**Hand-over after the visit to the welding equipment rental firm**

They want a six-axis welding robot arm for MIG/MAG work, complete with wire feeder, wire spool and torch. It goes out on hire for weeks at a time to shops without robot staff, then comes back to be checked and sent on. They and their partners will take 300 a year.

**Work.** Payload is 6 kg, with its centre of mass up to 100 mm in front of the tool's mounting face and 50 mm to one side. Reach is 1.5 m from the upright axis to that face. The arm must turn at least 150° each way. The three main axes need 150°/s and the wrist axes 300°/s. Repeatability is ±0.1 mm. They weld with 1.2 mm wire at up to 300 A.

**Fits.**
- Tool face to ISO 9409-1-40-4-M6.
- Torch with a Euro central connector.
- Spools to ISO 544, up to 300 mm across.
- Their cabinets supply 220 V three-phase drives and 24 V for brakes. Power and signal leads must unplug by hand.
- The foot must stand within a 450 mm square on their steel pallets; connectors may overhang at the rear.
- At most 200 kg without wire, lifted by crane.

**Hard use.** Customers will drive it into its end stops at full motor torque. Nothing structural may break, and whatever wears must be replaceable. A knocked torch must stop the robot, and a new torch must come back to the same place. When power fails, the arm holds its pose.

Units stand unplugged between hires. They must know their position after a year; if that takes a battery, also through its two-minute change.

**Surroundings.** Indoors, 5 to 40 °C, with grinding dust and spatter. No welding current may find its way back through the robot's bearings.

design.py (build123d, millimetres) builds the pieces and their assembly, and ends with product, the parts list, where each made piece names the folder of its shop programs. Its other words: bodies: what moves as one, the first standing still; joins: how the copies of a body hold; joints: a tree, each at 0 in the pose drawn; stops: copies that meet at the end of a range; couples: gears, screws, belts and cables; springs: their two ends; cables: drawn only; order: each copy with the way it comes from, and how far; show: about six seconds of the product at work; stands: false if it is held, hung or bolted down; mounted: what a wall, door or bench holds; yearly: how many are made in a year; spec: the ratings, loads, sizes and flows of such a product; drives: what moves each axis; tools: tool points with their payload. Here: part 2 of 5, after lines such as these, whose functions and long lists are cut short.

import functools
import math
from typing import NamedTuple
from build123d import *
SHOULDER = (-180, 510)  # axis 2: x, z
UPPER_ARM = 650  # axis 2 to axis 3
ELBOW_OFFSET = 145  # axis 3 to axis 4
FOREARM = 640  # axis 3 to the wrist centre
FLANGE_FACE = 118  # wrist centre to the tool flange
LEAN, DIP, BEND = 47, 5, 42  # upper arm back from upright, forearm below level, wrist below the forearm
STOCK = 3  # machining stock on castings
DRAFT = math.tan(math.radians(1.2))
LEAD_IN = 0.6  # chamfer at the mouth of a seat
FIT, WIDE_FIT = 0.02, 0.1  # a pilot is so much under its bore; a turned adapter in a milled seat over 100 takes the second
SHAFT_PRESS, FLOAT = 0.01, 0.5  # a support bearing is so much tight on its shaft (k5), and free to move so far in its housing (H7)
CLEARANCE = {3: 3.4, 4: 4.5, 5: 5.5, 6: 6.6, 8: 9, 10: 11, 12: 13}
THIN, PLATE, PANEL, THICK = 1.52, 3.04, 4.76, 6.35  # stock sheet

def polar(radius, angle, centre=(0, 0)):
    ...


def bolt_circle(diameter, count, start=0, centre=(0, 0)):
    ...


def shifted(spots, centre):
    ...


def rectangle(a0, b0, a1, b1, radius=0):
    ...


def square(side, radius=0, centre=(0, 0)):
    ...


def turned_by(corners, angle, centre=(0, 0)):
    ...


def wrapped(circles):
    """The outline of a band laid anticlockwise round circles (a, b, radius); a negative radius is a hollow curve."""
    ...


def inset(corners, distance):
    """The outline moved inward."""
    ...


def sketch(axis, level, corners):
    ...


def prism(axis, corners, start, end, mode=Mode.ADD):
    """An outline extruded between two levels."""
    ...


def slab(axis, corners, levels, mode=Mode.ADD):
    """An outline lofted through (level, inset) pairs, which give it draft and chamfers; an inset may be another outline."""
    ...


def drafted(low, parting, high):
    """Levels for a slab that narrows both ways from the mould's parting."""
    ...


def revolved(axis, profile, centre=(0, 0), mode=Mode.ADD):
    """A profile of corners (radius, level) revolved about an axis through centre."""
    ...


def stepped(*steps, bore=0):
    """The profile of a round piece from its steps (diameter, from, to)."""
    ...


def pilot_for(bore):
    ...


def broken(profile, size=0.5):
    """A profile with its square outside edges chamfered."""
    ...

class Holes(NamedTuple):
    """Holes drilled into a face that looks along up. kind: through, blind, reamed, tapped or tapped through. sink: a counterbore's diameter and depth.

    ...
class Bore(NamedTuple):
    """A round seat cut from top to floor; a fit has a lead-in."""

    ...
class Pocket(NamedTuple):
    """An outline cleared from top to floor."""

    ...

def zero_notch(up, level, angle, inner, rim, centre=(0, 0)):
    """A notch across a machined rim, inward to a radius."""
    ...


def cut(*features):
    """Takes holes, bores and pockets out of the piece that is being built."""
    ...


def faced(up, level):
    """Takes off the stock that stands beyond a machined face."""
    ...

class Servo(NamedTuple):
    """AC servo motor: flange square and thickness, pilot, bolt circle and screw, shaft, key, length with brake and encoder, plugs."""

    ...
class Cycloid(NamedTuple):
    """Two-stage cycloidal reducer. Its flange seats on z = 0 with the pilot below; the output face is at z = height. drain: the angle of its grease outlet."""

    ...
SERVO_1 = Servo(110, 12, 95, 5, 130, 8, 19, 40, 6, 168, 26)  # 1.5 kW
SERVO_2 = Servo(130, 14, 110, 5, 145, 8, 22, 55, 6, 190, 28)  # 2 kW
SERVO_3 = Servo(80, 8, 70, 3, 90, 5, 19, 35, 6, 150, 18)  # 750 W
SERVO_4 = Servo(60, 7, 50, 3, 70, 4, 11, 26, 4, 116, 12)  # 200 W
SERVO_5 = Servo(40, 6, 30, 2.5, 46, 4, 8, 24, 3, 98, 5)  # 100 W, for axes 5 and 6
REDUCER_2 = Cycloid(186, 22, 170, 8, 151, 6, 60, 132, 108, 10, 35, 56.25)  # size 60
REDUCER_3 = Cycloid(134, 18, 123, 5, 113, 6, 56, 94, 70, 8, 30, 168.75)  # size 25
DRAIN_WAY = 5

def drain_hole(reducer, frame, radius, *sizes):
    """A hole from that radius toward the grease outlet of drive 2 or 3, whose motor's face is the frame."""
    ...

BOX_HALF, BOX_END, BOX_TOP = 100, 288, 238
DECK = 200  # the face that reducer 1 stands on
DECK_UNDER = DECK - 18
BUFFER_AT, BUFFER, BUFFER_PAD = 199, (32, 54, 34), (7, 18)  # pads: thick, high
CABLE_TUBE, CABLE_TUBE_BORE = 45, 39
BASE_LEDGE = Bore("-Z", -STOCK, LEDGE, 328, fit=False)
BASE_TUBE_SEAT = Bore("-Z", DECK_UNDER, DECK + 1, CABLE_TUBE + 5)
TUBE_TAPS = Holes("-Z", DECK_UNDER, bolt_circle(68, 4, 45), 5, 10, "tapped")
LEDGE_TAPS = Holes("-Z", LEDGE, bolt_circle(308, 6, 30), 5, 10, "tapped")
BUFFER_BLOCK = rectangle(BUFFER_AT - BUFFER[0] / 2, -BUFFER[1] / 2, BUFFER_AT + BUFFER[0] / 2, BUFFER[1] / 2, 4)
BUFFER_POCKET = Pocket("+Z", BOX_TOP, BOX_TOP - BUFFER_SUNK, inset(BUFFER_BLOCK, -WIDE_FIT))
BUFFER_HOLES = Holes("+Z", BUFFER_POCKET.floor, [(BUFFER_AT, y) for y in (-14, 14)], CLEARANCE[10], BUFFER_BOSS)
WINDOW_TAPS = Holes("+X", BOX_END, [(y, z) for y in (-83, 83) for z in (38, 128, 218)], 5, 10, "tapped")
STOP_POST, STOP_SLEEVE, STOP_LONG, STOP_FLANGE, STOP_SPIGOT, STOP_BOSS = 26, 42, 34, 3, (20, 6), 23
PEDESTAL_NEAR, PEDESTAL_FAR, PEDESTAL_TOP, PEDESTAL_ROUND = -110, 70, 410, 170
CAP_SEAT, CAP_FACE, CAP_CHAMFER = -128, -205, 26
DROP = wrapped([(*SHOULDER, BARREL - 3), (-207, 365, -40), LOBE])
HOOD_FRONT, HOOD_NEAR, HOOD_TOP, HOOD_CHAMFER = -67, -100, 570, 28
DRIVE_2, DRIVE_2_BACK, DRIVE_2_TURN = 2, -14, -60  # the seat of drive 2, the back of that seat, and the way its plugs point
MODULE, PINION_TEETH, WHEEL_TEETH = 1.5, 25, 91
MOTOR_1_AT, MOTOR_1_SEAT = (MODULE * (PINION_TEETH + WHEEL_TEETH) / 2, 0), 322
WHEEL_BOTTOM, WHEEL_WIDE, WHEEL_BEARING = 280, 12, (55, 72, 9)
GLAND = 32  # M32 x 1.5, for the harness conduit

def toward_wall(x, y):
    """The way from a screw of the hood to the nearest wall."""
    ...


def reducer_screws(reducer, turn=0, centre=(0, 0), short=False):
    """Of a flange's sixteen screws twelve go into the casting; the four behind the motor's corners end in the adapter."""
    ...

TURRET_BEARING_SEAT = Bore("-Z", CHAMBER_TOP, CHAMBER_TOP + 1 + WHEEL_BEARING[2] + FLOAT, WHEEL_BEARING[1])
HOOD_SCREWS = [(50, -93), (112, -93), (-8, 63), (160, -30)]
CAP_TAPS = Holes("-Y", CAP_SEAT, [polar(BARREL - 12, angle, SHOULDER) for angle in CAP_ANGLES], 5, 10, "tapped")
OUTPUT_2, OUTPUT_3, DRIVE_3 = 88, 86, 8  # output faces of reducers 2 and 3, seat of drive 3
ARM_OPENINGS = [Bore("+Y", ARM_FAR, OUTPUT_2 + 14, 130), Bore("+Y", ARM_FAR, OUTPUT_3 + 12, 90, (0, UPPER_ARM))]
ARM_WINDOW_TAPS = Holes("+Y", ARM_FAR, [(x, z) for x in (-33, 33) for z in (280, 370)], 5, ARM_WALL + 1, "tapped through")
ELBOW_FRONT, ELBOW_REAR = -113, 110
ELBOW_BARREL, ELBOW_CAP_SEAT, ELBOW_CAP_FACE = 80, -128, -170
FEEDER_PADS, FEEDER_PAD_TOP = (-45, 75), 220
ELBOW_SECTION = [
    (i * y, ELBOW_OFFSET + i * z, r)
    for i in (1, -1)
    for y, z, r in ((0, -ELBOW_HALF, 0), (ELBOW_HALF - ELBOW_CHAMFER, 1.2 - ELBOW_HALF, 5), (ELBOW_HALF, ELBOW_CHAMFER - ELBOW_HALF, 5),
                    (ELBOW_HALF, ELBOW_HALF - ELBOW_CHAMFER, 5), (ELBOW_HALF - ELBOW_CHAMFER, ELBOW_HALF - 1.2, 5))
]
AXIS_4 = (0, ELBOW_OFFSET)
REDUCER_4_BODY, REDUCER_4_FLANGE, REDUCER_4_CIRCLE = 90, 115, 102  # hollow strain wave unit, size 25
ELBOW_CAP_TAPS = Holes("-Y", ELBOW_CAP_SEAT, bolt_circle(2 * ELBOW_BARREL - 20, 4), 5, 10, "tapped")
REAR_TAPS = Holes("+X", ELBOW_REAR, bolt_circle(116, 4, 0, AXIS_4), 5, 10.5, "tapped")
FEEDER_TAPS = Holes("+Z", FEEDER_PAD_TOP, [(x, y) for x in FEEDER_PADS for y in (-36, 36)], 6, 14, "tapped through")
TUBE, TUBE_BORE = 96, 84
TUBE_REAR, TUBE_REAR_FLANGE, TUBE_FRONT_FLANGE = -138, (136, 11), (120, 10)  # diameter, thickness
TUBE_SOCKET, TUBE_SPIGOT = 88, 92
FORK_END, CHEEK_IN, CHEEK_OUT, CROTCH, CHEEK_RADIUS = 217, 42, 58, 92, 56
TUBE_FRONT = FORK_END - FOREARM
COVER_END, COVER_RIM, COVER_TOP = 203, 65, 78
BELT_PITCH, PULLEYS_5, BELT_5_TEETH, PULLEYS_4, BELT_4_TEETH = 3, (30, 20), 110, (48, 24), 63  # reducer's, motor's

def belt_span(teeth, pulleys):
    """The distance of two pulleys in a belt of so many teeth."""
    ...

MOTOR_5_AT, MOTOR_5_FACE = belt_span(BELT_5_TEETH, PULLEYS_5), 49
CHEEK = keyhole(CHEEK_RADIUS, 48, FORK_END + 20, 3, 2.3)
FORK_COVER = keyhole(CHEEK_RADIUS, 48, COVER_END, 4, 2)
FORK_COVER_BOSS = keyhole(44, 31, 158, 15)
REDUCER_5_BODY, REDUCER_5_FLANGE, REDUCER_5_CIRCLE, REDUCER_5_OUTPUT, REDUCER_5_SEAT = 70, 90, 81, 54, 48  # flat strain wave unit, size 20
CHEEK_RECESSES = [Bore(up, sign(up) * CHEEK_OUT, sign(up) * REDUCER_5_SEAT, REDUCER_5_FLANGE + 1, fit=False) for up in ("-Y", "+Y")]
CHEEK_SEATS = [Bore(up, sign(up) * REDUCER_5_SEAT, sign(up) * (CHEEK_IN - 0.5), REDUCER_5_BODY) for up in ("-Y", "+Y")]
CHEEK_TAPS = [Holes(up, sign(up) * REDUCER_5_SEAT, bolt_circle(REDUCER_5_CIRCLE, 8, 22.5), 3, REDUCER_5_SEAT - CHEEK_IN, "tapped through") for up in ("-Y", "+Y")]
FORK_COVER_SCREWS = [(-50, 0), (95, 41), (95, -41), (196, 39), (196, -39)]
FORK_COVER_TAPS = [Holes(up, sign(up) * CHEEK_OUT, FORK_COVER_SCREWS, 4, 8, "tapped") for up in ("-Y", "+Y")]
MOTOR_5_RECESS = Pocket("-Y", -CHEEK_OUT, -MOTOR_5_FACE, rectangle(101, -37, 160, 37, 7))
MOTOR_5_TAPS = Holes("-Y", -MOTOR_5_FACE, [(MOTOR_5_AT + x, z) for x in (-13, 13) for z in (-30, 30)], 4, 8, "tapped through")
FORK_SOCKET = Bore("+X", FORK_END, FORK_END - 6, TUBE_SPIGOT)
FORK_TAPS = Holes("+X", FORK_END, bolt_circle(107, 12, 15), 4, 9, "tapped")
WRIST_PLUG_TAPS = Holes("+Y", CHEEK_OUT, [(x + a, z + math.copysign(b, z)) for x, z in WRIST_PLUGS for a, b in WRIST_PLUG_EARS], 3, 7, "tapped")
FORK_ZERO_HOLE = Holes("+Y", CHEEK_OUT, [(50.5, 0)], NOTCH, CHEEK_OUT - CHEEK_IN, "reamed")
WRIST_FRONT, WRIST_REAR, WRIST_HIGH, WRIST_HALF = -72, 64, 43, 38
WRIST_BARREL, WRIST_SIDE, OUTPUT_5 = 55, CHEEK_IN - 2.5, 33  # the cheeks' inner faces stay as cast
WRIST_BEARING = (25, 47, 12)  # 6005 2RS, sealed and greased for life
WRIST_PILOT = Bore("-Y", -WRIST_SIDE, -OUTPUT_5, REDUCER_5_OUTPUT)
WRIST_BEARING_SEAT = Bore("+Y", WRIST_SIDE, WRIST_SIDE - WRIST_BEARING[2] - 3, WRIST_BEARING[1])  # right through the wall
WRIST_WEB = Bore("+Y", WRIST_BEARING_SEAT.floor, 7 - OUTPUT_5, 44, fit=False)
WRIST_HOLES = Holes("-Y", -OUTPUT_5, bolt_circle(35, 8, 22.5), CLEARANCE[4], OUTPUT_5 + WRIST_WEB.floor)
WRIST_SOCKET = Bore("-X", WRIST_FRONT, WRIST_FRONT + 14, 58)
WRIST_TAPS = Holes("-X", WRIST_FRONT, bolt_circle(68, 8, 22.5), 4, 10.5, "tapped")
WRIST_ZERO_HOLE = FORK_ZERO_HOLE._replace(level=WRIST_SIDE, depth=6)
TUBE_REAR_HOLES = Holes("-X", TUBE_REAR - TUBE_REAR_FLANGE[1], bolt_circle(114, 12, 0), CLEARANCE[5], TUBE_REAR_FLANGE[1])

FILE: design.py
TUBE_FRONT_HOLES = Holes("+X", TUBE_FRONT + TUBE_FRONT_FLANGE[1], FORK_TAPS.at, CLEARANCE[4], TUBE_FRONT_FLANGE[1])


TUBE_END = TUBE_FRONT - 5
TUBE_PROFILE = broken([
    *stepped((TUBE_SPIGOT - FIT, TUBE_END, TUBE_FRONT), (TUBE_FRONT_FLANGE[0], TUBE_FRONT, TUBE_FRONT_HOLES.level), (TUBE, TUBE_FRONT_HOLES.level, TUBE_REAR_HOLES.level),
             (TUBE_REAR_FLANGE[0], TUBE_REAR_HOLES.level, TUBE_REAR), bore=TUBE_BORE)[:-1],
    (TUBE_SOCKET / 2, TUBE_REAR), (TUBE_SOCKET / 2, TUBE_REAR - 9), (TUBE_BORE / 2, TUBE_REAR - 11),
], LEAD_IN)


def make_forearm_tube():
    with BuildPart() as tube:
        revolved("X", TUBE_PROFILE)
        cut(TUBE_REAR_HOLES, TUBE_FRONT_HOLES)
    return tube.part


@functools.cache
def fork_casting():
    wide, tip, end = CHEEK_OUT + STOCK + 0.5, -CHEEK_RADIUS - 6, FORK_END + STOCK + 0.5
    plan = [(tip, -wide), (COVER_END - 2, -wide), (end, -44), (end, 44), (COVER_END - 2, wide), (tip, wide), (tip, CHEEK_IN), (CROTCH, CHEEK_IN, 10),
            (CROTCH, -CHEEK_IN, 10), (tip, -CHEEK_IN)]
    with BuildPart() as body:
        prism("Y", CHEEK, -70, 70)
        slab("Z", plan, drafted(-64, 0, 64), Mode.INTERSECT)
        revolved("X", [(0, CROTCH + 8), (44, CROTCH + 8), (47, 122, 80), (TUBE_FRONT_FLANGE[0] / 2, 188, 80), (TUBE_FRONT_FLANGE[0] / 2, end + 2), (0, end + 2)])
        slab("Z", rectangle(end - 0.1, -80, end + 30, 80), [(-64, -64 * DRAFT), (0, 0), (64, -64 * DRAFT)], Mode.SUBTRACT)
    return body.part


@functools.cache
def fork_core():
    with BuildPart() as core:
        prism("X", rectangle(-42, -39, 42, 39, 8), CROTCH + 7, FORK_END - 14)
        revolved("X", [(0, 130), (38, 130), (52, 186), (52, FORK_END - 16), (TUBE_SPIGOT / 2 - STOCK, FORK_END - 13), (TUBE_SPIGOT / 2 - STOCK, FORK_END + 30),
                       (0, FORK_END + 30)])
        prism("Y", rectangle(104, -23, 157, 23, 5), -CHEEK_OUT - 26, -30)  # motor 5 goes in here
        prism("Y", rectangle(104, -26, 180, 26, 8), 30, CHEEK_OUT + 26)  # the cables of motor 6 pass here
    return core.part


def make_fork():
    with BuildPart() as fork:
        add(fork_casting())
        add(fork_core(), mode=Mode.SUBTRACT)
        for up, level in (("+Y", CHEEK_OUT), ("-Y", -CHEEK_OUT), ("+X", FORK_END)):
            faced(up, level)
        cut(*CHEEK_RECESSES, *CHEEK_SEATS, MOTOR_5_RECESS, FORK_SOCKET, *CHEEK_TAPS, *FORK_COVER_TAPS, MOTOR_5_TAPS, FORK_TAPS, WRIST_PLUG_TAPS, FORK_ZERO_HOLE)
    return fork.part


@functools.cache
def wrist_casting():
    with BuildPart() as body:
        outline = rectangle(WRIST_FRONT - STOCK - 1, -WRIST_HIGH, WRIST_REAR, WRIST_HIGH, 4)
        side = [(x, z, 2) for x, z, _ in rectangle(WRIST_FRONT - STOCK, 4 - WRIST_HIGH, WRIST_REAR - 4, WRIST_HIGH - 4)]
        slab("Y", outline, [(-WRIST_HALF, side), (4 - WRIST_HALF, 0.7), (0, 0), (WRIST_HALF - 4, 0.7), (WRIST_HALF, side)])
        end = WRIST_SIDE + STOCK - 1
        revolved("Y", [(0, -end), (WRIST_BARREL - 0.4, -end), (WRIST_BARREL + 0.5, 0), (WRIST_BARREL - 0.4, end), (0, end)])
    return body.part


@functools.cache
def wrist_core():
    with BuildPart() as core:
        prism("X", rectangle(-24, -WRIST_HIGH + 7, 27, WRIST_HIGH - 7, 5), WRIST_FRONT + 14, WRIST_REAR - 7)
        revolved("Y", stepped((2 * WRIST_BARREL - 14, -24, 27)))
        revolved("X", stepped((WRIST_SOCKET.d - 2 * STOCK - 4, WRIST_FRONT - 28, WRIST_FRONT + 16)))
        revolved("Y", stepped((WRIST_WEB.d - 2 * STOCK, 20, WRIST_SIDE + 24)))
    return core.part


def make_wrist_body():
    with BuildPart() as wrist:
        add(wrist_casting())
        add(wrist_core(), mode=Mode.SUBTRACT)
        for up, level in (("+Y", WRIST_SIDE), ("-Y", -WRIST_SIDE), ("-X", WRIST_FRONT)):
            faced(up, level)
        cut(WRIST_PILOT, WRIST_BEARING_SEAT, WRIST_WEB, WRIST_SOCKET, WRIST_HOLES, WRIST_TAPS, WRIST_ZERO_HOLE)
    return wrist.part


# ---------------------------------------------------------------- cast covers
COVER_WALL = 4.5
HOOD_SEAT_THICK = 10
HOOD_HOLES = Holes("+Z", PEDESTAL_TOP + HOOD_SEAT_THICK, HOOD_SCREWS, CLEARANCE[5], HOOD_SEAT_THICK)


@functools.cache
def hood_body(wall):
    """The hood's outside, or with a wall the room in it."""
    bottom = PEDESTAL_TOP - STOCK

    def section(top):
        lean = (top - HOOD_CHAMFER - bottom) * DRAFT
        return inset([(HOOD_NEAR - 2, bottom - wall), (PEDESTAL_FAR, bottom - wall), (PEDESTAL_FAR - lean, top - HOOD_CHAMFER), (PEDESTAL_FAR - HOOD_CHAMFER - 2, top),
                      (HOOD_NEAR + HOOD_CHAMFER, top), (HOOD_NEAR - 2 + lean, top - HOOD_CHAMFER)], wall)

    with BuildPart() as body:
        slab("X", None, [(HOOD_FRONT, section(HOOD_TOP)), (-32, section(HOOD_TOP)), (180, section(492))])
        r = PEDESTAL_ROUND - wall
        revolved("Z", [(0, bottom - 1), (r, bottom - 1), (r - 2, 484), (r - 32, 540), (r - 36, 600), (0, 600)], mode=Mode.INTERSECT)
        for x, y in HOOD_SCREWS:  # a groove down to each screw
            groove = turned_by(rectangle(-7 - wall, -7 - wall, 40, 7 + wall, 6.5 + wall), toward_wall(x, y), (x, y))
            slab("Z", groove, [(bottom - 1 if wall else HOOD_HOLES.level, 0.3 * bool(wall)), (600, -3.6)], Mode.SUBTRACT)
    return body.part


def make_turret_hood():
    with BuildPart() as hood:
        add(hood_body(0))
        add(hood_body(COVER_WALL), mode=Mode.SUBTRACT)
        faced("-Z", PEDESTAL_TOP)
        cut(HOOD_HOLES)
    return hood.part


CAP_HOLES = Holes("-Y", CAP_SEAT - 12, CAP_TAPS.at, CLEARANCE[5], 12)
ELBOW_CAP_HOLES = Holes("-Y", ELBOW_CAP_SEAT - 12, ELBOW_CAP_TAPS.at, CLEARANCE[5], 12)


def cap_body(outline, centre, holes, face, chamfer_wide, wall):
    """A motor cap with a notch down to each screw: its outside, or with a wall the room in it."""
    rim = holes.level + holes.depth + STOCK
    knee = face + chamfer_wide + 2
    with BuildPart() as body:
        slab("Y", outline, [(rim, wall + 1), (knee + 0.4 * wall, wall + 1 + (rim - knee) * DRAFT), (face + wall, chamfer_wide + 2 + 0.4 * wall)])
        for x, z in holes.at:
            notch = turned_by(rectangle(-6.5 - wall, -6.5 - wall, 30, 6.5 + wall, 6 + wall), math.degrees(math.atan2(z - centre[1], x - centre[0])), (x, z))
            slab("Y", notch, [(rim + 1 if wall else holes.level, 0.3 * bool(wall)), (face - 1, -1.5)], Mode.SUBTRACT)
    return body.part


SHOULDER_CAP = DROP, SHOULDER, CAP_HOLES, CAP_FACE, CAP_CHAMFER
ELBOW_CAP = square(2 * ELBOW_BARREL, ELBOW_BARREL), (0, 0), ELBOW_CAP_HOLES, ELBOW_CAP_FACE, 11

def make_shoulder_cap():
    with BuildPart() as cap:
        add(cap_body(*SHOULDER_CAP, 0))
        add(cap_body(*SHOULDER_CAP, COVER_WALL), mode=Mode.SUBTRACT)
        faced("+Y", CAP_SEAT)
        cut(CAP_HOLES)
    return cap.part


def make_elbow_cap():
    with BuildPart() as cap:
        add(cap_body(*ELBOW_CAP, 0))
        add(cap_body(*ELBOW_CAP, COVER_WALL), mode=Mode.SUBTRACT)
        faced("+Y", ELBOW_CAP_SEAT)
        cut(ELBOW_CAP_HOLES)
    return cap.part


REAR_COVER_THICK, BULGE, BULGE_END = 7, 36, 146
REAR_COVER_HOLES = Holes("+X", ELBOW_REAR + REAR_COVER_THICK, REAR_TAPS.at, CLEARANCE[5], REAR_COVER_THICK)


@functools.cache
def rear_cover_casting():
    rim, back = ELBOW_REAR - STOCK, REAR_COVER_HOLES.level
    with BuildPart() as cover:
        slab("X", ELBOW_SECTION, [(rim, 0), (back - 2.5, 0.3), (back, 2.5)])
        revolved("X", [(0, back - 1), (BULGE + 1, back - 1), (BULGE, BULGE_END, 9), (0, BULGE_END)], AXIS_4)
    return cover.part


def rear_cover_core():
    rim, floor = ELBOW_REAR - STOCK, REAR_COVER_HOLES.level - 5
    with BuildPart() as core:
        revolved("X", [(0, rim), (50, rim), (47, floor), (BULGE - 4.5, floor, 4), (BULGE - 5.5, BULGE_END - 5, 4), (0, BULGE_END - 5)], AXIS_4)
    return core.part


def make_elbow_rear_cover():
    with BuildPart() as cover:
        add(rear_cover_casting())
        add(rear_cover_core(), mode=Mode.SUBTRACT)
        faced("-X", ELBOW_REAR)
        cut(REAR_COVER_HOLES)
    return cover.part


FORK_COVER_HOLES = Holes("-Y", -COVER_RIM, FORK_COVER_SCREWS, CLEARANCE[4], COVER_RIM - CHEEK_OUT, sink=(7.5, 4))


@functools.cache
def fork_cover_casting():
    with BuildPart() as cover:
        slab("Y", FORK_COVER, [(2 - CHEEK_OUT, 0), (1.2 - COVER_RIM, 0.2), (-COVER_RIM, 1.2)])
        slab("Y", FORK_COVER_BOSS, [(1 - COVER_RIM, -0.8), (-COVER_TOP, 11)])
    return cover.part


def fork_cover_core():
    with BuildPart() as core:
        slab("Y", FORK_COVER_BOSS, [(2 - CHEEK_OUT, 1.4), (2 - COVER_RIM, 3.5), (3.6 - COVER_TOP, 13)])
    return core.part


def make_fork_cover():
    with BuildPart() as cover:
        add(fork_cover_casting())
        add(fork_cover_core(), mode=Mode.SUBTRACT)
        faced("+Y", -CHEEK_OUT)
        cut(FORK_COVER_HOLES)
    return cover.part


ARM_AT = Pos(SHOULDER[0], 0, SHOULDER[1]) * Rot(0, LEAN, 0)
ELBOW_AT = ARM_AT * Pos(0, 0, UPPER_ARM) * Rot(0, -LEAN - DIP, 0)
FOREARM_AT = ELBOW_AT * Pos(0, 0, ELBOW_OFFSET)
FORK_AT = FOREARM_AT * Pos(-FOREARM, 0, 0)
WRIST_AT = FORK_AT * Rot(0, -BEND, 0)


# ---------------------------------------------------------------- turned and cut pieces of the joints
def round_piece(profile, *holes):
    """A piece turned about z, then drilled."""
    with BuildPart() as piece:
        revolved("Z", profile)
        cut(*holes)
    return piece.part


def flat_piece(corners, thickness, *holes, openings=()):
    """A piece cut from sheet, lying on z = 0."""
    with BuildPart() as piece:
        prism("Z", corners, 0, thickness)
        for opening in openings:
            prism("Z", opening, 0, thickness, Mode.SUBTRACT)
        cut(*holes)
    return piece.part


def ring(outer, bore, high):
    return round_piece(stepped((outer, 0, high), bore=bore))


def hollow(outside, inside, edge=0.5):
    """The profile of a ring from the steps (diameter, from, to) of its outside and of its bore."""
    return broken(stepped(*outside)[1:-1] + stepped(*inside)[-2:0:-1], edge)


def disc(diameter, centre=(0, 0)):
    return square(diameter, diameter / 2, centre)


def slot(centre, width, play, turn=0):
    return turned_by(rectangle(-(width + play) / 2, -width / 2, (width + play) / 2, width / 2, width / 2), turn, centre)


def through(spots, screw, thickness, top=None, sink=()):
    return Holes("+Z", thickness if top is None else top, spots, CLEARANCE[screw], thickness, sink=sink)


SHEET = 1.9
BOTTOM_COVER = disc(BASE_LEDGE.d - 4)
BOTTOM_COVER_HOLES = through(LEDGE_TAPS.at, 5, SHEET)
WINDOW_COVER = rectangle(-41, 262, 41, 388, 11)
WINDOW_COVER_HOLES = through(ARM_WINDOW_TAPS.at, 5, SHEET)


def make_bottom_cover():
    return flat_piece(BOTTOM_COVER, SHEET, BOTTOM_COVER_HOLES)


def make_arm_window_cover():
    return flat_piece(WINDOW_COVER, SHEET, WINDOW_COVER_HOLES)


# The connector plate's x and y are the base's y and z.
CONNECTOR_PLATE = rectangle(-94, 24, 94, 232, 6)
CONNECTORS = [(56, 128), (-8, 128)]  # power, signals: size 24 B bulkhead housings, whose hoods are 57 wide over their levers
CONNECTOR_CUT_OUT, CONNECTOR_SCREWS = (35, 112), [(i * 16, j * 65) for i in (-1, 1) for j in (-1, 1)]
BOARD_AT, BOARD, BOARD_THICK, BOARD_POSTS = (-50, 166), (44, 72), 1.6, 12
BOARD_HOLES = [(i * 17, j * 31) for i in (-1, 1) for j in (-1, 1)]
BATTERY_AT, BATTERY_CASE, BATTERY_SCREWS, EARTH_AT = (-55, 78), 32, [(0, -25), (0, 25)], (-22, 51)
PINS = [84 + 11 * k for k in range(6)]  # where the cables leave each connector
POWER_CABLES, ENCODER_CABLE = (9, 5.5, 7, 5.5, 5.5, 9), 5
COMB_POSTS, COMB_GRIP, SPACER_BOLT = [((CONNECTORS[0][0] + CONNECTORS[1][0]) / 2, z) for z in (PINS[0] + 5, PINS[-1] - 5)], 0.5, 30


CONNECTOR_OPENINGS = [rectangle(y - CONNECTOR_CUT_OUT[0] / 2, z - CONNECTOR_CUT_OUT[1] / 2, y + CONNECTOR_CUT_OUT[0] / 2, z + CONNECTOR_CUT_OUT[1] / 2, 2)
                      for y, z in CONNECTORS]
CONNECTOR_PLATE_HOLES = [through(WINDOW_TAPS.at, 5, PANEL), Holes("+Z", PANEL, [BATTERY_AT], BATTERY_CASE + 1, PANEL)]
CONNECTOR_TAPS = Holes("+Z", PANEL, [at for centre in CONNECTORS for at in shifted(CONNECTOR_SCREWS, centre)], 4, PANEL, "tapped through")
OTHER_TAPS = Holes("+Z", PANEL, [*shifted(BATTERY_SCREWS, BATTERY_AT), EARTH_AT, *COMB_POSTS], 4, PANEL, "tapped through")
POST_HOLES = Holes("+Z", PANEL, shifted(BOARD_HOLES, BOARD_AT), 4.2, PANEL)


def comb_edge(row, side, places, cables, ends=10):
    """One edge of a comb, with a slot that grips each cable."""
    edge, corners = row + side * 7, []
    for z, d in list(zip(places, cables))[::side]:
        half, floor = side * (d - COMB_GRIP) / 2, row - side * d / 2
        corners += [(edge, z - half, 0.8), (floor, z - half, abs(half)), (floor, z + half, abs(half)), (edge, z + half, 0.8)]
    low, high = (places[0] - ends, places[-1] + ends)[::side]
    return [(edge, low, 0.3 * ends), *corners, (edge, high, 0.3 * ends)]


COMB = comb_edge(CONNECTORS[0][0], 1, PINS, POWER_CABLES) + comb_edge(CONNECTORS[1][0], -1, PINS, [ENCODER_CABLE] * len(PINS))
COMB_HOLES = through(COMB_POSTS, 4, THICK)


def make_connector_plate():
    return flat_piece(CONNECTOR_PLATE, PANEL, *CONNECTOR_PLATE_HOLES, CONNECTOR_TAPS, OTHER_TAPS, POST_HOLES, openings=CONNECTOR_OPENINGS)


def make_cable_comb():
    return flat_piece(COMB, THICK, COMB_HOLES)


def make_battery_board():
    return flat_piece(rectangle(-BOARD[0] / 2, -BOARD[1] / 2, BOARD[0] / 2, BOARD[1] / 2), BOARD_THICK, Holes("+Z", BOARD_THICK, BOARD_HOLES, 3.2, BOARD_THICK))


CABLE_TUBE_TOP = MOTOR_1_SEAT + 2 - DECK_UNDER
BASE_TUBE = hollow([(80, -6, 0), (BASE_TUBE_SEAT.d - FIT, 0, DECK - DECK_UNDER - 1), (CABLE_TUBE, DECK - DECK_UNDER - 1, CABLE_TUBE_TOP)],
                   [(CABLE_TUBE_BORE, -6, CABLE_TUBE_TOP)], 1)
BASE_TUBE_HOLES = Holes("-Z", -6, TUBE_TAPS.at, CLEARANCE[5], 6)


def make_base_cable_tube():
    return round_piece(BASE_TUBE, BASE_TUBE_HOLES)


BACKLASH = 0.1


def gear_sketch(teeth, level):
    """Involute teeth of 20 degrees, one of them on +x."""
    pitch = MODULE * teeth / 2
    base, tip, root = pitch * math.cos(math.radians(20)), pitch + MODULE, pitch - 1.25 * MODULE

    def half_angle(r):
        pressure = math.acos(min(base / r, 1))
        return math.degrees((math.pi * MODULE - 2 * BACKLASH) / (4 * pitch) + 0.0149044 - math.tan(pressure) + pressure)

    foot, fillet_turn, edges = root + 0.38 * MODULE, math.degrees(0.22 * MODULE / root), []
    for k in range(teeth):
        def at(r, side, more=0):
            return (*polar(r, 360 * k / teeth + side * (half_angle(max(r, foot)) + more)), level)

        following = (*polar(root, 360 * (k + 1) / teeth - half_angle(foot) - fillet_turn), level)
        edges += [Edge.make_line(at(root, -1, fillet_turn), at(foot, -1)), Edge.make_three_point_arc(at(foot, -1), at(pitch, -1), at(tip, -1)),
                  Edge.make_three_point_arc(at(tip, -1), at(tip, 0), at(tip, 1)),
                  Edge.make_three_point_arc(at(tip, 1), at(pitch, 1), at(foot, 1)), Edge.make_line(at(foot, 1), at(root, 1, fillet_turn)),
                  Edge.make_line(at(root, 1, fillet_turn), following)]
    return Face(Wire(edges))


def cut_teeth(teeth, start, end):
    rim = Face(sketch("Z", start, disc(MODULE * (teeth + 4))).outer_wire(), [gear_sketch(teeth, start).outer_wire()])
    extrude(rim, amount=end - start, dir=(0, 0, 1), mode=Mode.SUBTRACT)


WHEEL_PILOT, WHEEL_BORE = 54, 48
WHEEL_SHOULDER = TURRET_BEARING_SEAT.floor - FLOAT - WHEEL_BEARING[2] - WHEEL_BOTTOM
WHEEL_HOLES = through(bolt_circle(94, 6), 5, WHEEL_WIDE)  # outside the bearing, which is pressed on before the wheel is fitted
PINION_WIDE, PINION_LONG, PINION_HUB, PINION_BOTTOM = WHEEL_WIDE + 2, 37, 32, WHEEL_BOTTOM - 1
PINION_TAP = Holes("+Y", PINION_HUB / 2, [(0, 27)], 5, 8, "tapped through")


def wheel_profile(grinding=0):
    top = WHEEL_SHOULDER + WHEEL_BEARING[2] - 0.5
    return hollow([(MODULE * (WHEEL_TEETH + 2), 0, WHEEL_WIDE), (58, WHEEL_WIDE, WHEEL_SHOULDER), (WHEEL_BEARING[0] + SHAFT_PRESS + 2 * grinding, WHEEL_SHOULDER, top)],
                  [(WHEEL_PILOT - 2 * grinding, 0, 5), (WHEEL_BORE, 5, top)], 0.4)


def pinion_profile(grinding=0):
    return hollow([(MODULE * (PINION_TEETH + 2), 0, PINION_WIDE), (PINION_HUB, PINION_WIDE, PINION_LONG)], [(SERVO_1.shaft + FIT - 2 * grinding, 0, PINION_LONG)], 0.4)


def keyway_top(servo):
    return servo.shaft / 2 + 0.4 * servo.key + 0.4


def keyway(servo, start, end):
    """The hub's keyway for DIN 6885, on +x."""
    prism("Z", rectangle(0, -servo.key / 2, keyway_top(servo), servo.key / 2), start, end, Mode.SUBTRACT)


def make_centre_wheel():
    with BuildPart() as wheel:
        revolved("Z", wheel_profile())
        cut_teeth(WHEEL_TEETH, 0, WHEEL_WIDE)
        cut(WHEEL_HOLES)
    return wheel.part


def make_pinion():
    with BuildPart() as pinion:
        revolved("Z", pinion_profile())
        cut_teeth(PINION_TEETH, 0, PINION_WIDE)
        keyway(SERVO_1, 0, PINION_LONG)
        cut(PINION_TAP)
    return pinion.part


class Adapter(NamedTuple):
    """The flange between a motor, on z = 0, and its reducer; it carries the lip seal."""

    servo: Servo
    reducer: Cycloid
    thick: float
    seal: float

    @property
    def profile(self):
        servo, reducer, floor = self.servo, self.reducer, self.thick - self.reducer.pilot_high - 0.5
        bore = [(servo.pilot, 0, servo.pilot_high + 0.5), (reducer.input + 4, servo.pilot_high + 0.5, SEAL_SEAT), (self.seal, SEAL_SEAT, floor),
                (reducer.body, floor, self.thick)]
        return hollow([(pilot_for(reducer.flange), 0, self.thick)], bore, LEAD_IN)

    @property
    def holes(self):
        servo, reducer = self.servo, self.reducer
        return (through(reducer_screws(reducer), reducer.screw, self.thick), Holes("+Z", self.thick, reducer_screws(reducer, short=True), reducer.screw, 15, "tapped"),
                Holes("-Z", 0, bolt_circle(servo.circle, 4, 45), servo.screw, servo.screw + 5, "tapped"))

    @property
    def drain(self):
        """The grease's way out: from behind the reducer to a plug at the bottom of the rim."""
        reducer, rim = self.reducer, self.reducer.flange / 2
        plug, floor = drain_hole(reducer, Location(), rim, 8, 11, "tapped"), self.thick - reducer.pilot_high - 0.5
        return (plug, plug._replace(d=DRAIN_WAY, depth=rim - math.hypot(*reducer.drain_at) + 7, kind="blind"),
                Holes("+Z", floor, [reducer.drain_at], DRAIN_WAY - 1, floor - plug.at[0][1], "blind"))


SEAL_SEAT, SEAL_WIDE = 8, 7
ADAPTER_2 = Adapter(SERVO_2, REDUCER_2, OUTPUT_2 - REDUCER_2.height - DRIVE_2, 52)
ADAPTER_3 = Adapter(SERVO_3, REDUCER_3, OUTPUT_3 - REDUCER_3.height - DRIVE_3, 47)


def make_shoulder_adapter():
    return round_piece(ADAPTER_2.profile, *ADAPTER_2.holes, *ADAPTER_2.drain)


def make_elbow_adapter():
    return round_piece(ADAPTER_3.profile, *ADAPTER_3.holes, *ADAPTER_3.drain)


# The stop of axis 1, in the base's frame: a steel block with a polyurethane pad bonded into a rebate on each side.
BUFFER_TOP, BUFFER_CHAMFER = BOX_TOP + BUFFER[2], 2
BUFFER_TAPS = Holes("-Z", BUFFER_POCKET.floor, BUFFER_HOLES.at, 10, 18, "tapped")
PAD_BACK, PAD_BOTTOM = BUFFER[1] / 2 - BUFFER_PAD[0], BUFFER_TOP - BUFFER_PAD[1]


def buffer_block():
    slab("Z", BUFFER_BLOCK, [(BUFFER_POCKET.floor, 0), (BUFFER_TOP - BUFFER_CHAMFER, 0), (BUFFER_TOP, BUFFER_CHAMFER)])


def pad_room(side, mode):
    prism("Z", rectangle(BUFFER_AT - 20, side * PAD_BACK, BUFFER_AT + 20, side * BUFFER[1]), PAD_BOTTOM, BUFFER_TOP, mode)


def make_stop_buffer():
    with BuildPart() as buffer:
        buffer_block()
        for side in (1, -1):
            pad_room(side, Mode.SUBTRACT)
        cut(BUFFER_TAPS)
    return buffer.part


def make_stop_buffer_pad():
    with BuildPart() as pad:
        buffer_block()
        pad_room(1, Mode.INTERSECT)
    return pad.part


STOP_TOP = STOP_FLANGE + STOP_LONG
BUFFER_POST = hollow([(STOP_SPIGOT[0] - FIT, -STOP_SPIGOT[1], 0), (STOP_SLEEVE, 0, STOP_FLANGE), (STOP_POST, STOP_FLANGE, STOP_TOP)],
                     [(CLEARANCE[12], -STOP_SPIGOT[1], STOP_TOP)])


def make_buffer_post():
    return round_piece(BUFFER_POST)


HUB_COVER_THICK, HUB_COVER_BOSS = 5, 9
HUB_COVERS = [hollow([(o.d - 0.1, -4, 0), (o.d + 30, 0, HUB_COVER_THICK), (52, HUB_COVER_THICK, HUB_COVER_BOSS)], [(o.d - 10, -4, 0), (GLAND, 0, HUB_COVER_BOSS)],
                     LEAD_IN) for o in ARM_OPENINGS]
HUB_COVER_HOLES = [through(bolt_circle(o.d + 18, 6), 5, HUB_COVER_THICK) for o in ARM_OPENINGS]


def make_lower_hub_cover():
    return round_piece(HUB_COVERS[0], HUB_COVER_HOLES[0])


def make_upper_hub_cover():
    return round_piece(HUB_COVERS[1], HUB_COVER_HOLES[1])


# Axis 4: z runs toward the wrist from the elbow housing's front face.
OUTPUT_4, OUTPUT_4_FACE, OUTPUT_4_CIRCLE, REDUCER_4_BACK, INPUT_4_END, INPUT_4_CIRCLE = 76, 21, 57, -27.5, -33.5, 35.5
HUB_FACE, HUB_TOP, HUB_RELIEF = ELBOW_FRONT - TUBE_REAR, OUTPUT_4_FACE + 12, 14.5
GUIDE, GUIDE_BORE, GUIDE_END = 26, 22, -47
COLLAR, COLLAR_TOP = 34, OUTPUT_4_FACE + 3  # the guide's collar is caught between reducer and hub
FOREARM_HUB = hollow([(TUBE_REAR_FLANGE[0], 1, HUB_FACE), (TUBE_SOCKET - FIT, HUB_FACE, HUB_TOP)],
                     [(122, 1, HUB_RELIEF), (REDUCER_4_BODY + 2, HUB_RELIEF, OUTPUT_4_FACE - 3), (OUTPUT_4, OUTPUT_4_FACE - 3, OUTPUT_4_FACE),
                      (COLLAR + 1, OUTPUT_4_FACE, COLLAR_TOP), (GUIDE, COLLAR_TOP, HUB_TOP)], LEAD_IN)
HUB_HOLES = through(bolt_circle(OUTPUT_4_CIRCLE, 12), 4, HUB_TOP - OUTPUT_4_FACE, HUB_TOP)
HUB_TAPS = Holes("+Z", HUB_FACE, TUBE_REAR_HOLES.at, 5, HUB_FACE - HUB_RELIEF, "tapped through")
HUB_NOTCH = zero_notch("-Z", 1, 0, 57, TUBE_REAR_FLANGE[0] / 2)
CABLE_GUIDE = hollow([(GUIDE - 0.6, GUIDE_END, OUTPUT_4_FACE), (COLLAR, OUTPUT_4_FACE, COLLAR_TOP - 0.2), (GUIDE - 0.2, COLLAR_TOP - 0.2, HUB_TOP + 3)],
                     [(GUIDE_BORE, GUIDE_END, HUB_TOP + 3)], 0.4)


def make_forearm_hub():
    return round_piece(FOREARM_HUB, HUB_HOLES, HUB_TAPS, HUB_NOTCH)


def make_forearm_cable_guide():
    return round_piece(CABLE_GUIDE)


# Motor plate 4 lies across the forearm's axis; its x and y are the elbow's y and z.
BELT_4_TURN, CABLE_HOLE_4 = 135, 28


def from_motor_4(*corners):
    """Corners (away from the motor, across) about axis 4."""
    return turned_by(corners, BELT_4_TURN + 180)


MOTOR_4_AT = polar(belt_span(BELT_4_TEETH, PULLEYS_4), BELT_4_TURN)
POSTS_4 = [polar(39, BELT_4_TURN + turn) for turn in (90, 180, 270)]
MOTOR_4_SCREWS = [polar(SERVO_4.circle / 2, BELT_4_TURN + turn, MOTOR_4_AT) for turn in (-90, 0, 90)]
# The wrist's cables slant away from the motor's corner to a comb, which holds them still behind the plate.
WRIST_ROW, WRIST_SLOTS, WRIST_COMB_POSTS = 21, (-12, -4, 4, 12), [(19, -23), (-1, -23)]
WRIST_CABLES = ENCODER_CABLE, POWER_CABLES[3], ENCODER_CABLE, POWER_CABLES[4]
WRIST_COMB = from_motor_4(*comb_edge(WRIST_ROW, 1, WRIST_SLOTS, WRIST_CABLES, 5.5), (13, 17.5, 2), (13, -15, 3), (-9, -15, 7), (-9, -31, 7), (26, -31, 7))
WRIST_COMB_HOLES = through(from_motor_4(*WRIST_COMB_POSTS), 4, THICK)
WRIST_COMB_TAPS = Holes("+Z", PLATE, WRIST_COMB_HOLES.at, 4, PLATE, "tapped through")
MOTOR_PLATE_4 = wrapped([(*POSTS_4[1], 8), (46, 0, -21), (*POSTS_4[2], 8), *[(*at, 4.5) for at in MOTOR_4_SCREWS], (*POSTS_4[0], 8)])
MOTOR_PLATE_4_OPENINGS = [disc(SERVO_4.pilot + 0.3, MOTOR_4_AT), disc(CABLE_HOLE_4, *from_motor_4((10, 0))),
                          *[slot(at, CLEARANCE[4], 3, BELT_4_TURN) for at in POSTS_4]]
MOTOR_PLATE_4_HOLES = through(MOTOR_4_SCREWS, 4, PLATE)
MOTOR_PLATE_5 = rectangle(-23, -35, 23, 35, 6)
MOTOR_5_SLOTS = [(x - MOTOR_5_AT, z) for x, z in MOTOR_5_TAPS.at]
MOTOR_PLATE_5_OPENINGS = [disc(SERVO_5.pilot + 0.3), *[slot(at, CLEARANCE[4], 3) for at in MOTOR_5_SLOTS]]
MOTOR_PLATE_5_HOLES = through(bolt_circle(SERVO_5.circle, 4, 45), 4, PLATE)


def make_motor_plate_4():
    return flat_piece(MOTOR_PLATE_4, PLATE, MOTOR_PLATE_4_HOLES, WRIST_COMB_TAPS, openings=MOTOR_PLATE_4_OPENINGS)


def make_wrist_comb():
    return flat_piece(WRIST_COMB, THICK, WRIST_COMB_HOLES)


def make_motor_plate_5():
    return flat_piece(MOTOR_PLATE_5, PLATE, MOTOR_PLATE_5_HOLES, openings=MOTOR_PLATE_5_OPENINGS)


# Axis 5: z runs inward from the floor of a cheek's recess.
FLANGE_5_THICK, TRUNNION_BORE, TRUNNION_FLARE = 6, 20, 11
TRUNNION_SHOULDER = REDUCER_5_SEAT - WRIST_SIDE
TRUNNION_END = TRUNNION_SHOULDER + WRIST_BEARING[2]
TRUNNION = broken([
    *stepped((REDUCER_5_FLANGE, -FLANGE_5_THICK, 0), (REDUCER_5_BODY - FIT, 0, 6), (30, 6, TRUNNION_SHOULDER), (WRIST_BEARING[0] + SHAFT_PRESS, TRUNNION_SHOULDER, TRUNNION_END),
             bore=TRUNNION_BORE)[1:],
    (TRUNNION_BORE / 2, TRUNNION_FLARE - FLANGE_5_THICK), (TRUNNION_BORE / 2 + TRUNNION_FLARE, -FLANGE_5_THICK),
])
# An acetal liner leads motor 6's leads through the trunnion, and is the floor that they are coiled on.
LINER, LINER_BORE, LINER_FLOOR, LINER_TOP = TRUNNION_BORE + 0.1, 17, 72, -FLANGE_5_THICK - 2
LINER_KNEE = TRUNNION_FLARE - FLANGE_5_THICK - 0.3
TRUNNION_LINER = broken([
    (LINER_FLOOR / 2, LINER_TOP), (LINER_FLOOR / 2, -FLANGE_5_THICK), (LINER / 2 + LINER_KNEE + FLANGE_5_THICK, -FLANGE_5_THICK), (LINER / 2, LINER_KNEE), (LINER / 2, TRUNNION_END - 1),
    (LINER_BORE / 2, TRUNNION_END - 1), (LINER_BORE / 2, LINER_KNEE - 1), (LINER_BORE / 2 + LINER_KNEE - 1 - LINER_TOP, LINER_TOP),
], 0.4)
FLANGE_5_HOLES = Holes("-Z", -FLANGE_5_THICK, CHEEK_TAPS[0].at, CLEARANCE[3], FLANGE_5_THICK)


def make_trunnion():
    return round_piece(TRUNNION, FLANGE_5_HOLES)


def make_trunnion_liner():
    return round_piece(TRUNNION_LINER)


# Axis 6: z runs outward from the wrist centre, x toward the torch.
MOTOR_6_FACE, REDUCER_6_SEAT, OUTPUT_6_FACE = -WRIST_FRONT - 4, -WRIST_FRONT + 5, 104
REDUCER_6_FLANGE, REDUCER_6_PILOT, OUTPUT_6, OUTPUT_6_CIRCLE = 78, 34, 42, 17
WRIST_ADAPTER = hollow([(WRIST_SOCKET.d - FIT, MOTOR_6_FACE, -WRIST_FRONT), (REDUCER_6_FLANGE - 2, -WRIST_FRONT, REDUCER_6_SEAT)],
                       [(SERVO_5.pilot, MOTOR_6_FACE, REDUCER_6_SEAT - 3.5), (REDUCER_6_PILOT, REDUCER_6_SEAT - 3.5, REDUCER_6_SEAT)], 0.4)
WRIST_ADAPTER_HOLES = through(WRIST_TAPS.at, 4, REDUCER_6_SEAT + WRIST_FRONT, REDUCER_6_SEAT)
MOTOR_6_HOLES = through(bolt_circle(SERVO_5.circle, 4, 45), 4, REDUCER_6_SEAT - MOTOR_6_FACE, REDUCER_6_SEAT, (7.5, 4.5))
# ISO 9409-1-40-4-M6
ISO_SPIGOT, ISO_RECESS, ISO_CIRCLE, ISO_PIN = 50, 25, 40, 6
TOOL_FLANGE = hollow([(55, OUTPUT_6_FACE - 1.5, FLANGE_FACE - 4), (ISO_SPIGOT - FIT, FLANGE_FACE - 4, FLANGE_FACE)],
                     [(OUTPUT_6, OUTPUT_6_FACE - 1.5, OUTPUT_6_FACE), (0, OUTPUT_6_FACE, FLANGE_FACE - 6), (ISO_RECESS, FLANGE_FACE - 6, FLANGE_FACE)], 0.4)
TOOL_FLANGE_HOLES = through(bolt_circle(OUTPUT_6_CIRCLE, 6, 30), 4, FLANGE_FACE - 6 - OUTPUT_6_FACE, FLANGE_FACE - 6, (7.5, 4))
TOOL_TAPS = Holes("+Z", FLANGE_FACE, bolt_circle(ISO_CIRCLE, 4, 45), 6, 8, "tapped")
TOOL_PIN_HOLE = Holes("+Z", FLANGE_FACE, [(ISO_CIRCLE / 2, 0)], ISO_PIN, 10, "reamed")  # it runs on under the spigot, into the thicker body
FLANGE_NOTCH = zero_notch("-Z", OUTPUT_6_FACE - 1.5, 180, 23.5, 27.5)


def make_wrist_adapter():
    return round_piece(WRIST_ADAPTER, WRIST_ADAPTER_HOLES, MOTOR_6_HOLES)


def make_tool_flange():
    return round_piece(TOOL_FLANGE, TOOL_FLANGE_HOLES, TOOL_TAPS, TOOL_PIN_HOLE, FLANGE_NOTCH)


# ---------------------------------------------------------------- torch, in the frame of axis 6
SENSOR, SENSOR_SEAT, SENSOR_END, SENSOR_STEM = 72, 128, 200, 14
# The flange's pin clocks adapter and sensor, a DIN 6885 key the bracket on the stem, and a second pin the torch in the bracket
SENSOR_PILOT, FLANGE_PIN_LONG, STEM_KEY, STEM_KEYWAY, TORCH_PIN = 20, 24, 5, 9.3, (4, 10)
SENSOR_ADAPTER = hollow([(SENSOR, FLANGE_FACE - 3.5, SENSOR_SEAT)], [(ISO_SPIGOT, FLANGE_FACE - 3.5, FLANGE_FACE), (SENSOR_PILOT, FLANGE_FACE, SENSOR_SEAT)], LEAD_IN)
SENSOR_ADAPTER_HOLES = through(TOOL_TAPS.at, 6, SENSOR_SEAT - FLANGE_FACE, SENSOR_SEAT, (11, 6.5))
SENSOR_PIN_HOLE = Holes("+Z", SENSOR_SEAT, TOOL_PIN_HOLE.at, ISO_PIN + 0.1, SENSOR_SEAT - FLANGE_FACE)
SENSOR_TAPS = Holes("+Z", SENSOR_SEAT, bolt_circle(62, 4, 45), 4, 8, "tapped")
BRACKET_BACK, BRACKET_FRONT, TORCH_OFFSET, TORCH_GRIP, CLAMP_GAP = 227, 248, 105, 20, 0.75
CLAMP_HALF, CLAMP_TOP = 21, TORCH_OFFSET + 18
TORCH_BRACKET = [(-18, -13, 4), (76, -13, 12), (88, -CLAMP_HALF, 4), (TORCH_OFFSET - CLAMP_GAP, -CLAMP_HALF), (TORCH_OFFSET - CLAMP_GAP, CLAMP_HALF), (88, CLAMP_HALF, 4),
                 (76, 13, 12), (-18, 13, 4)]
TORCH_CLAMP = [(TORCH_OFFSET + CLAMP_GAP, -CLAMP_HALF), (CLAMP_TOP, -CLAMP_HALF, 3), (CLAMP_TOP, CLAMP_HALF, 3), (TORCH_OFFSET + CLAMP_GAP, CLAMP_HALF)]
GRIP_BORE = Bore("-Z", BRACKET_BACK, BRACKET_FRONT, TORCH_GRIP, (TORCH_OFFSET, 0), False)
STEM_SEAT = Bore("-Z", BRACKET_BACK, BRACKET_FRONT, SENSOR_STEM)
TORCH_PIN_HOLE = Holes("+X", TORCH_OFFSET - TORCH_GRIP / 2 + 0.3, [(0, BRACKET_BACK + 5.5)], TORCH_PIN[0], 7.5, "reamed")
STEM_TAP = Holes("-Y", -13, [(0, BRACKET_BACK + 8)], 6, 7.5, "tapped through")
CLAMP_SCREWS = [(y, (BRACKET_BACK + BRACKET_FRONT) / 2) for y in (-15, 15)]
CLAMP_TAPS = Holes("+X", TORCH_OFFSET - CLAMP_GAP, CLAMP_SCREWS, 5, 10, "tapped")
CLAMP_HOLES = Holes("+X", CLAMP_TOP, CLAMP_SCREWS, CLEARANCE[5], CLAMP_TOP - TORCH_OFFSET - CLAMP_GAP)
NECK_TUBE, NECK_WALL, NECK_START, NECK_KNEE, NECK_BEND, NECK_RADIUS, NECK_END = 16, 5, 238, 362, 30, 45, 62
TORCH_BODY = hollow([(24, 200, BRACKET_BACK), (TORCH_GRIP, BRACKET_BACK, BRACKET_FRONT + 4)],
                    [(16, 200, 214), (9, 214, NECK_START), (NECK_TUBE, NECK_START, BRACKET_FRONT + 4)], 0.4)

NOZZLE_AT = Pos(TORCH_OFFSET, 0, NECK_KNEE) * Rot(0, -NECK_BEND, 0) * Pos(0, 0, NECK_END)
NECK_THREAD, NECK_TAPPED, NOZZLE_END, STICK_OUT = 10, 14, 76, 3


def make_sensor_adapter():
    return round_piece(SENSOR_ADAPTER, SENSOR_ADAPTER_HOLES, SENSOR_PIN_HOLE, SENSOR_TAPS)


def make_torch_bracket():
    with BuildPart() as bracket:
        prism("Z", TORCH_BRACKET, BRACKET_BACK, BRACKET_FRONT)
        cut(GRIP_BORE, STEM_SEAT, STEM_TAP, CLAMP_TAPS, TORCH_PIN_HOLE)
        prism("Z", rectangle(0, -STEM_KEY / 2, STEM_KEYWAY, STEM_KEY / 2), BRACKET_BACK, BRACKET_FRONT, Mode.SUBTRACT)
    return bracket.part


def make_torch_clamp():
    with BuildPart() as clamp:
        prism("Z", TORCH_CLAMP, BRACKET_BACK, BRACKET_FRONT)
        cut(GRIP_BORE, CLAMP_HOLES)
    return clamp.part


def make_torch_body():
    return round_piece(TORCH_BODY, Holes("-X", -TORCH_GRIP / 2, TORCH_PIN_HOLE.at, TORCH_PIN[0] + FIT, 3.5))


def make_torch_neck():
    with BuildPart() as neck:
        with BuildLine():
            FilletPolyline((TORCH_OFFSET, 0, NECK_START), (TORCH_OFFSET, 0, NECK_KNEE), NOZZLE_AT.position, radius=NECK_RADIUS)
        with BuildSketch(Plane((TORCH_OFFSET, 0, NECK_START))):
            Circle(NECK_TUBE / 2)
            Circle(NECK_TUBE / 2 - NECK_WALL, mode=Mode.SUBTRACT)
        sweep()
        with Locations(NOZZLE_AT):  # for the tip holder
            Cylinder(NECK_THREAD / 2, 2 * NECK_TAPPED, mode=Mode.SUBTRACT)
    return neck.part


# ---------------------------------------------------------------- feeder box, in the elbow's frame
FEEDER_FRONT, FEEDER_REAR, FEEDER_NEAR, FEEDER_TOP, FEEDER_CHAMFER = -80, 182, -105, 424, 25
FEEDER_FAR = 70
FEEDER_BOTTOM = FEEDER_PAD_TOP + THICK
FEEDER_MIDDLE = (FEEDER_NEAR + FEEDER_FAR) / 2
WIRE_LINE, CONDUIT_DROP = (-55, 325), 21  # the conduit comes up through the rear wall so far below the wire's line
HINGES, HINGE_LONG, HINGE_LEAF, HINGE_RISE = (-29, 119), 72, 2, 4.2
HINGE_SCREWS = [(x + dx, 13) for x in HINGES for dx in (-24, 24)]
LATCH_AT, LATCH_CUT_OUT = (55, 260), (25, 40)
SPACER = rectangle(FEEDER_PADS[0] - 22, -50, FEEDER_PADS[1] + 22, 50, 8)
# The box is insulated from the arm: its four screws sit in capped cups, whose necks reach through the floor into the spacer
CUP, CUP_BORE, CUP_NECK, CUP_FLOOR, CUP_HIGH = 24, 20, 9, 3, 13
SPACER_HOLES = Holes("+Z", THICK, FEEDER_TAPS.at, CUP_NECK + 0.4, THICK)
CHASSIS_NEAR, CHASSIS_FAR, CHASSIS_TOP = FEEDER_NEAR + THIN + 0.3, FEEDER_FAR - THIN, FEEDER_TOP - THIN
CHASSIS_END = [(CHASSIS_NEAR, FEEDER_BOTTOM), (CHASSIS_FAR, FEEDER_BOTTOM), (CHASSIS_FAR, CHASSIS_TOP - FEEDER_CHAMFER), (CHASSIS_FAR - FEEDER_CHAMFER, CHASSIS_TOP),
               (CHASSIS_NEAR + FEEDER_CHAMFER, CHASSIS_TOP), (CHASSIS_NEAR, CHASSIS_TOP - FEEDER_CHAMFER)]
LIP_FROM, LIP_TO, LIP_HIGH, RELIEF = FEEDER_FRONT + 14, FEEDER_REAR - 14, 22, (2.5, 6)
LIP_SCREWS = [(x, FEEDER_BOTTOM + 14) for x in (LIP_FROM + 20, LIP_TO - 20)]
CLINCH = 5.4
PANEL_HOLE, GROMMET_HOLE = 20.4, 20.2  # with room for the paint
SOCKET_SCREWS = bolt_circle(48, 3, 90, WIRE_LINE)
BLANK_AT, CURRENT_AT, GAS_AT, CONTROL_AT = (-73, 249), (-76, 256), (-50, 384), (22, 262)
FRONT_HOLES = [Holes("-X", FEEDER_FRONT, [WIRE_LINE], 34, THIN), Holes("-X", FEEDER_FRONT, SOCKET_SCREWS, CLINCH, THIN), Holes("-X", FEEDER_FRONT, [BLANK_AT], 22, THIN)]
REAR_HOLES = Holes("+X", FEEDER_REAR, [CURRENT_AT, GAS_AT, CONTROL_AT], PANEL_HOLE, THIN)
CONDUIT_HOLE = Holes("+X", FEEDER_REAR, [(WIRE_LINE[0], WIRE_LINE[1] - CONDUIT_DROP)], GROMMET_HOLE, THIN)
FLOOR_HOLES = SPACER_HOLES._replace(level=FEEDER_BOTTOM + THIN, depth=THIN)
PAWL_SLOT = rectangle(LATCH_AT[0] - 7, FEEDER_NEAR + 6.5, LATCH_AT[0] + 7, FEEDER_NEAR + 12)
LIP_HOLES = Holes("+Y", CHASSIS_FAR, LIP_SCREWS, CLINCH, THIN)
WALL_FACE, WALL_FLANGE, WALL_ENDS = FEEDER_MIDDLE - 2, 26, (FEEDER_FRONT + THIN, FEEDER_REAR - THIN)
FEED_MOTOR_AT, FEED_SCREWS, GROMMET_AT = (55, 312), [(-2, 292), (112, 292), (-2, 366), (112, 366)], (128, 400)
WALL_HOLES = [Holes("-Y", WALL_FACE, [FEED_MOTOR_AT], 68, THIN), Holes("-Y", WALL_FACE, FEED_SCREWS, CLEARANCE[5], THIN),
              Holes("-Y", WALL_FACE, [GROMMET_AT], GROMMET_HOLE, THIN)]
FIXED_LEAF_SCREWS = [(x, FEEDER_MIDDLE + y) for x, y in HINGE_SCREWS]
LID_LEAF_SCREWS = [(x, FEEDER_MIDDLE - y) for x, y in HINGE_SCREWS]
WALL_CORNER = 5
WALL_TOP_HOLES, LID_HOLES = Holes("+Z", CHASSIS_TOP, FIXED_LEAF_SCREWS, CLINCH, THIN), Holes("+Z", FEEDER_TOP, LID_LEAF_SCREWS, CLINCH, THIN)
COVER_ROOF_HOLES, COVER_WALL_HOLES = Holes("+Z", FEEDER_TOP, FIXED_LEAF_SCREWS, 5, THIN), Holes("+Y", FEEDER_FAR, LIP_SCREWS, 5, THIN)
LATCH_OPENING = rectangle(LATCH_AT[0] - LATCH_CUT_OUT[0] / 2, LATCH_AT[1] - LATCH_CUT_OUT[1] / 2, LATCH_AT[0] + LATCH_CUT_OUT[0] / 2,
                          LATCH_AT[1] + LATCH_CUT_OUT[1] / 2, 1)


def folded(axis, path, start, end):
    """Thin sheet bent along a path that runs on its outside and turns one way; the inside radius is its thickness."""
    spots = [complex(*p) for p in path]
    ways = [(b - a) / abs(b - a) for a, b in zip(spots, spots[1:])]
    side = 1j * math.copysign(THIN, (ways[1] / ways[0]).imag)
    inner = [spots[0] + side * ways[0], *[p + side * (a + b) / (1 + (b / a).real) for p, a, b in zip(spots[1:], ways, ways[1:])], spots[-1] + side * ways[-1]]
    radii = [0, *[THIN] * (len(path) - 2), 0]
    prism(axis, [(p.real, p.imag, 2 * r) for p, r in zip(spots, radii)] + [(p.real, p.imag, r) for p, r in zip(inner, radii)][::-1], start, end)


def shell_path(side):
    """Half of the box's roof with one side wall."""
    wall = FEEDER_MIDDLE + side * (FEEDER_FAR - FEEDER_MIDDLE)
    return [(FEEDER_MIDDLE + side, FEEDER_TOP), (wall - side * FEEDER_CHAMFER, FEEDER_TOP), (wall, FEEDER_TOP - FEEDER_CHAMFER), (wall, FEEDER_BOTTOM)]


# The welding supply's bundle is strapped to this tab, which takes its weight off the feeder's sockets.
TAB_PATH, TAB_WIDE = [(REAR_COVER_HOLES.level, ELBOW_OFFSET - 8), (REAR_COVER_HOLES.level, 182), (144, 182)], 14
TAB_HOLE = Holes("+X", REAR_COVER_HOLES.level + THIN, REAR_TAPS.at[2:3], CLEARANCE[5], THIN)
TAB_Y = TAB_HOLE.at[0][0]
TAB_SLOT = rectangle(129, TAB_Y - 2, 139, TAB_Y + 2, 2)


def make_supply_tab():
    with BuildPart() as tab:
        folded("Y", TAB_PATH, TAB_Y - TAB_WIDE / 2, TAB_Y + TAB_WIDE / 2)
        cut(TAB_HOLE, Pocket("+Z", TAB_PATH[2][1], TAB_PATH[2][1] - THIN, TAB_SLOT))
    return tab.part


def make_feeder_spacer():
    return flat_piece(SPACER, THICK, SPACER_HOLES)


def make_feeder_chassis():
    with BuildPart() as chassis:
        folded("Y", [(FEEDER_FRONT, CHASSIS_TOP), (FEEDER_FRONT, FEEDER_BOTTOM), (FEEDER_REAR, FEEDER_BOTTOM), (FEEDER_REAR, CHASSIS_TOP)], CHASSIS_NEAR, CHASSIS_FAR)
        prism("X", CHASSIS_END, FEEDER_FRONT, FEEDER_REAR, Mode.INTERSECT)
        prism("Z", rectangle(LIP_FROM - RELIEF[0], CHASSIS_FAR - RELIEF[1], LIP_TO + RELIEF[0], CHASSIS_FAR + 1), FEEDER_BOTTOM, FEEDER_BOTTOM + THIN, Mode.SUBTRACT)
        folded("X", [(CHASSIS_FAR - RELIEF[1], FEEDER_BOTTOM), (CHASSIS_FAR, FEEDER_BOTTOM), (CHASSIS_FAR, FEEDER_BOTTOM + LIP_HIGH)], LIP_FROM, LIP_TO)
        prism("Z", PAWL_SLOT, FEEDER_BOTTOM, FEEDER_BOTTOM + THIN, Mode.SUBTRACT)
        cut(*FRONT_HOLES, REAR_HOLES, CONDUIT_HOLE, FLOOR_HOLES, LIP_HOLES)
    return chassis.part


def make_feeder_wall():
    floor = FEEDER_BOTTOM + THIN
    with BuildPart() as wall:
        folded("X", [(WALL_FACE, floor), (WALL_FACE, CHASSIS_TOP), (WALL_FACE + WALL_FLANGE, CHASSIS_TOP)], *WALL_ENDS)
        for x in WALL_ENDS:  # clear of the chassis's bends
            prism("Y", [(x - WALL_CORNER, floor), (x + WALL_CORNER, floor), (x, floor + WALL_CORNER)], WALL_FACE, WALL_FACE + THIN, Mode.SUBTRACT)
        cut(*WALL_HOLES, WALL_TOP_HOLES)
    return wall.part


def make_feeder_cover():
    with BuildPart() as cover:
        folded("X", shell_path(1), FEEDER_FRONT, FEEDER_REAR)
        cut(COVER_ROOF_HOLES, COVER_WALL_HOLES)
    return cover.part
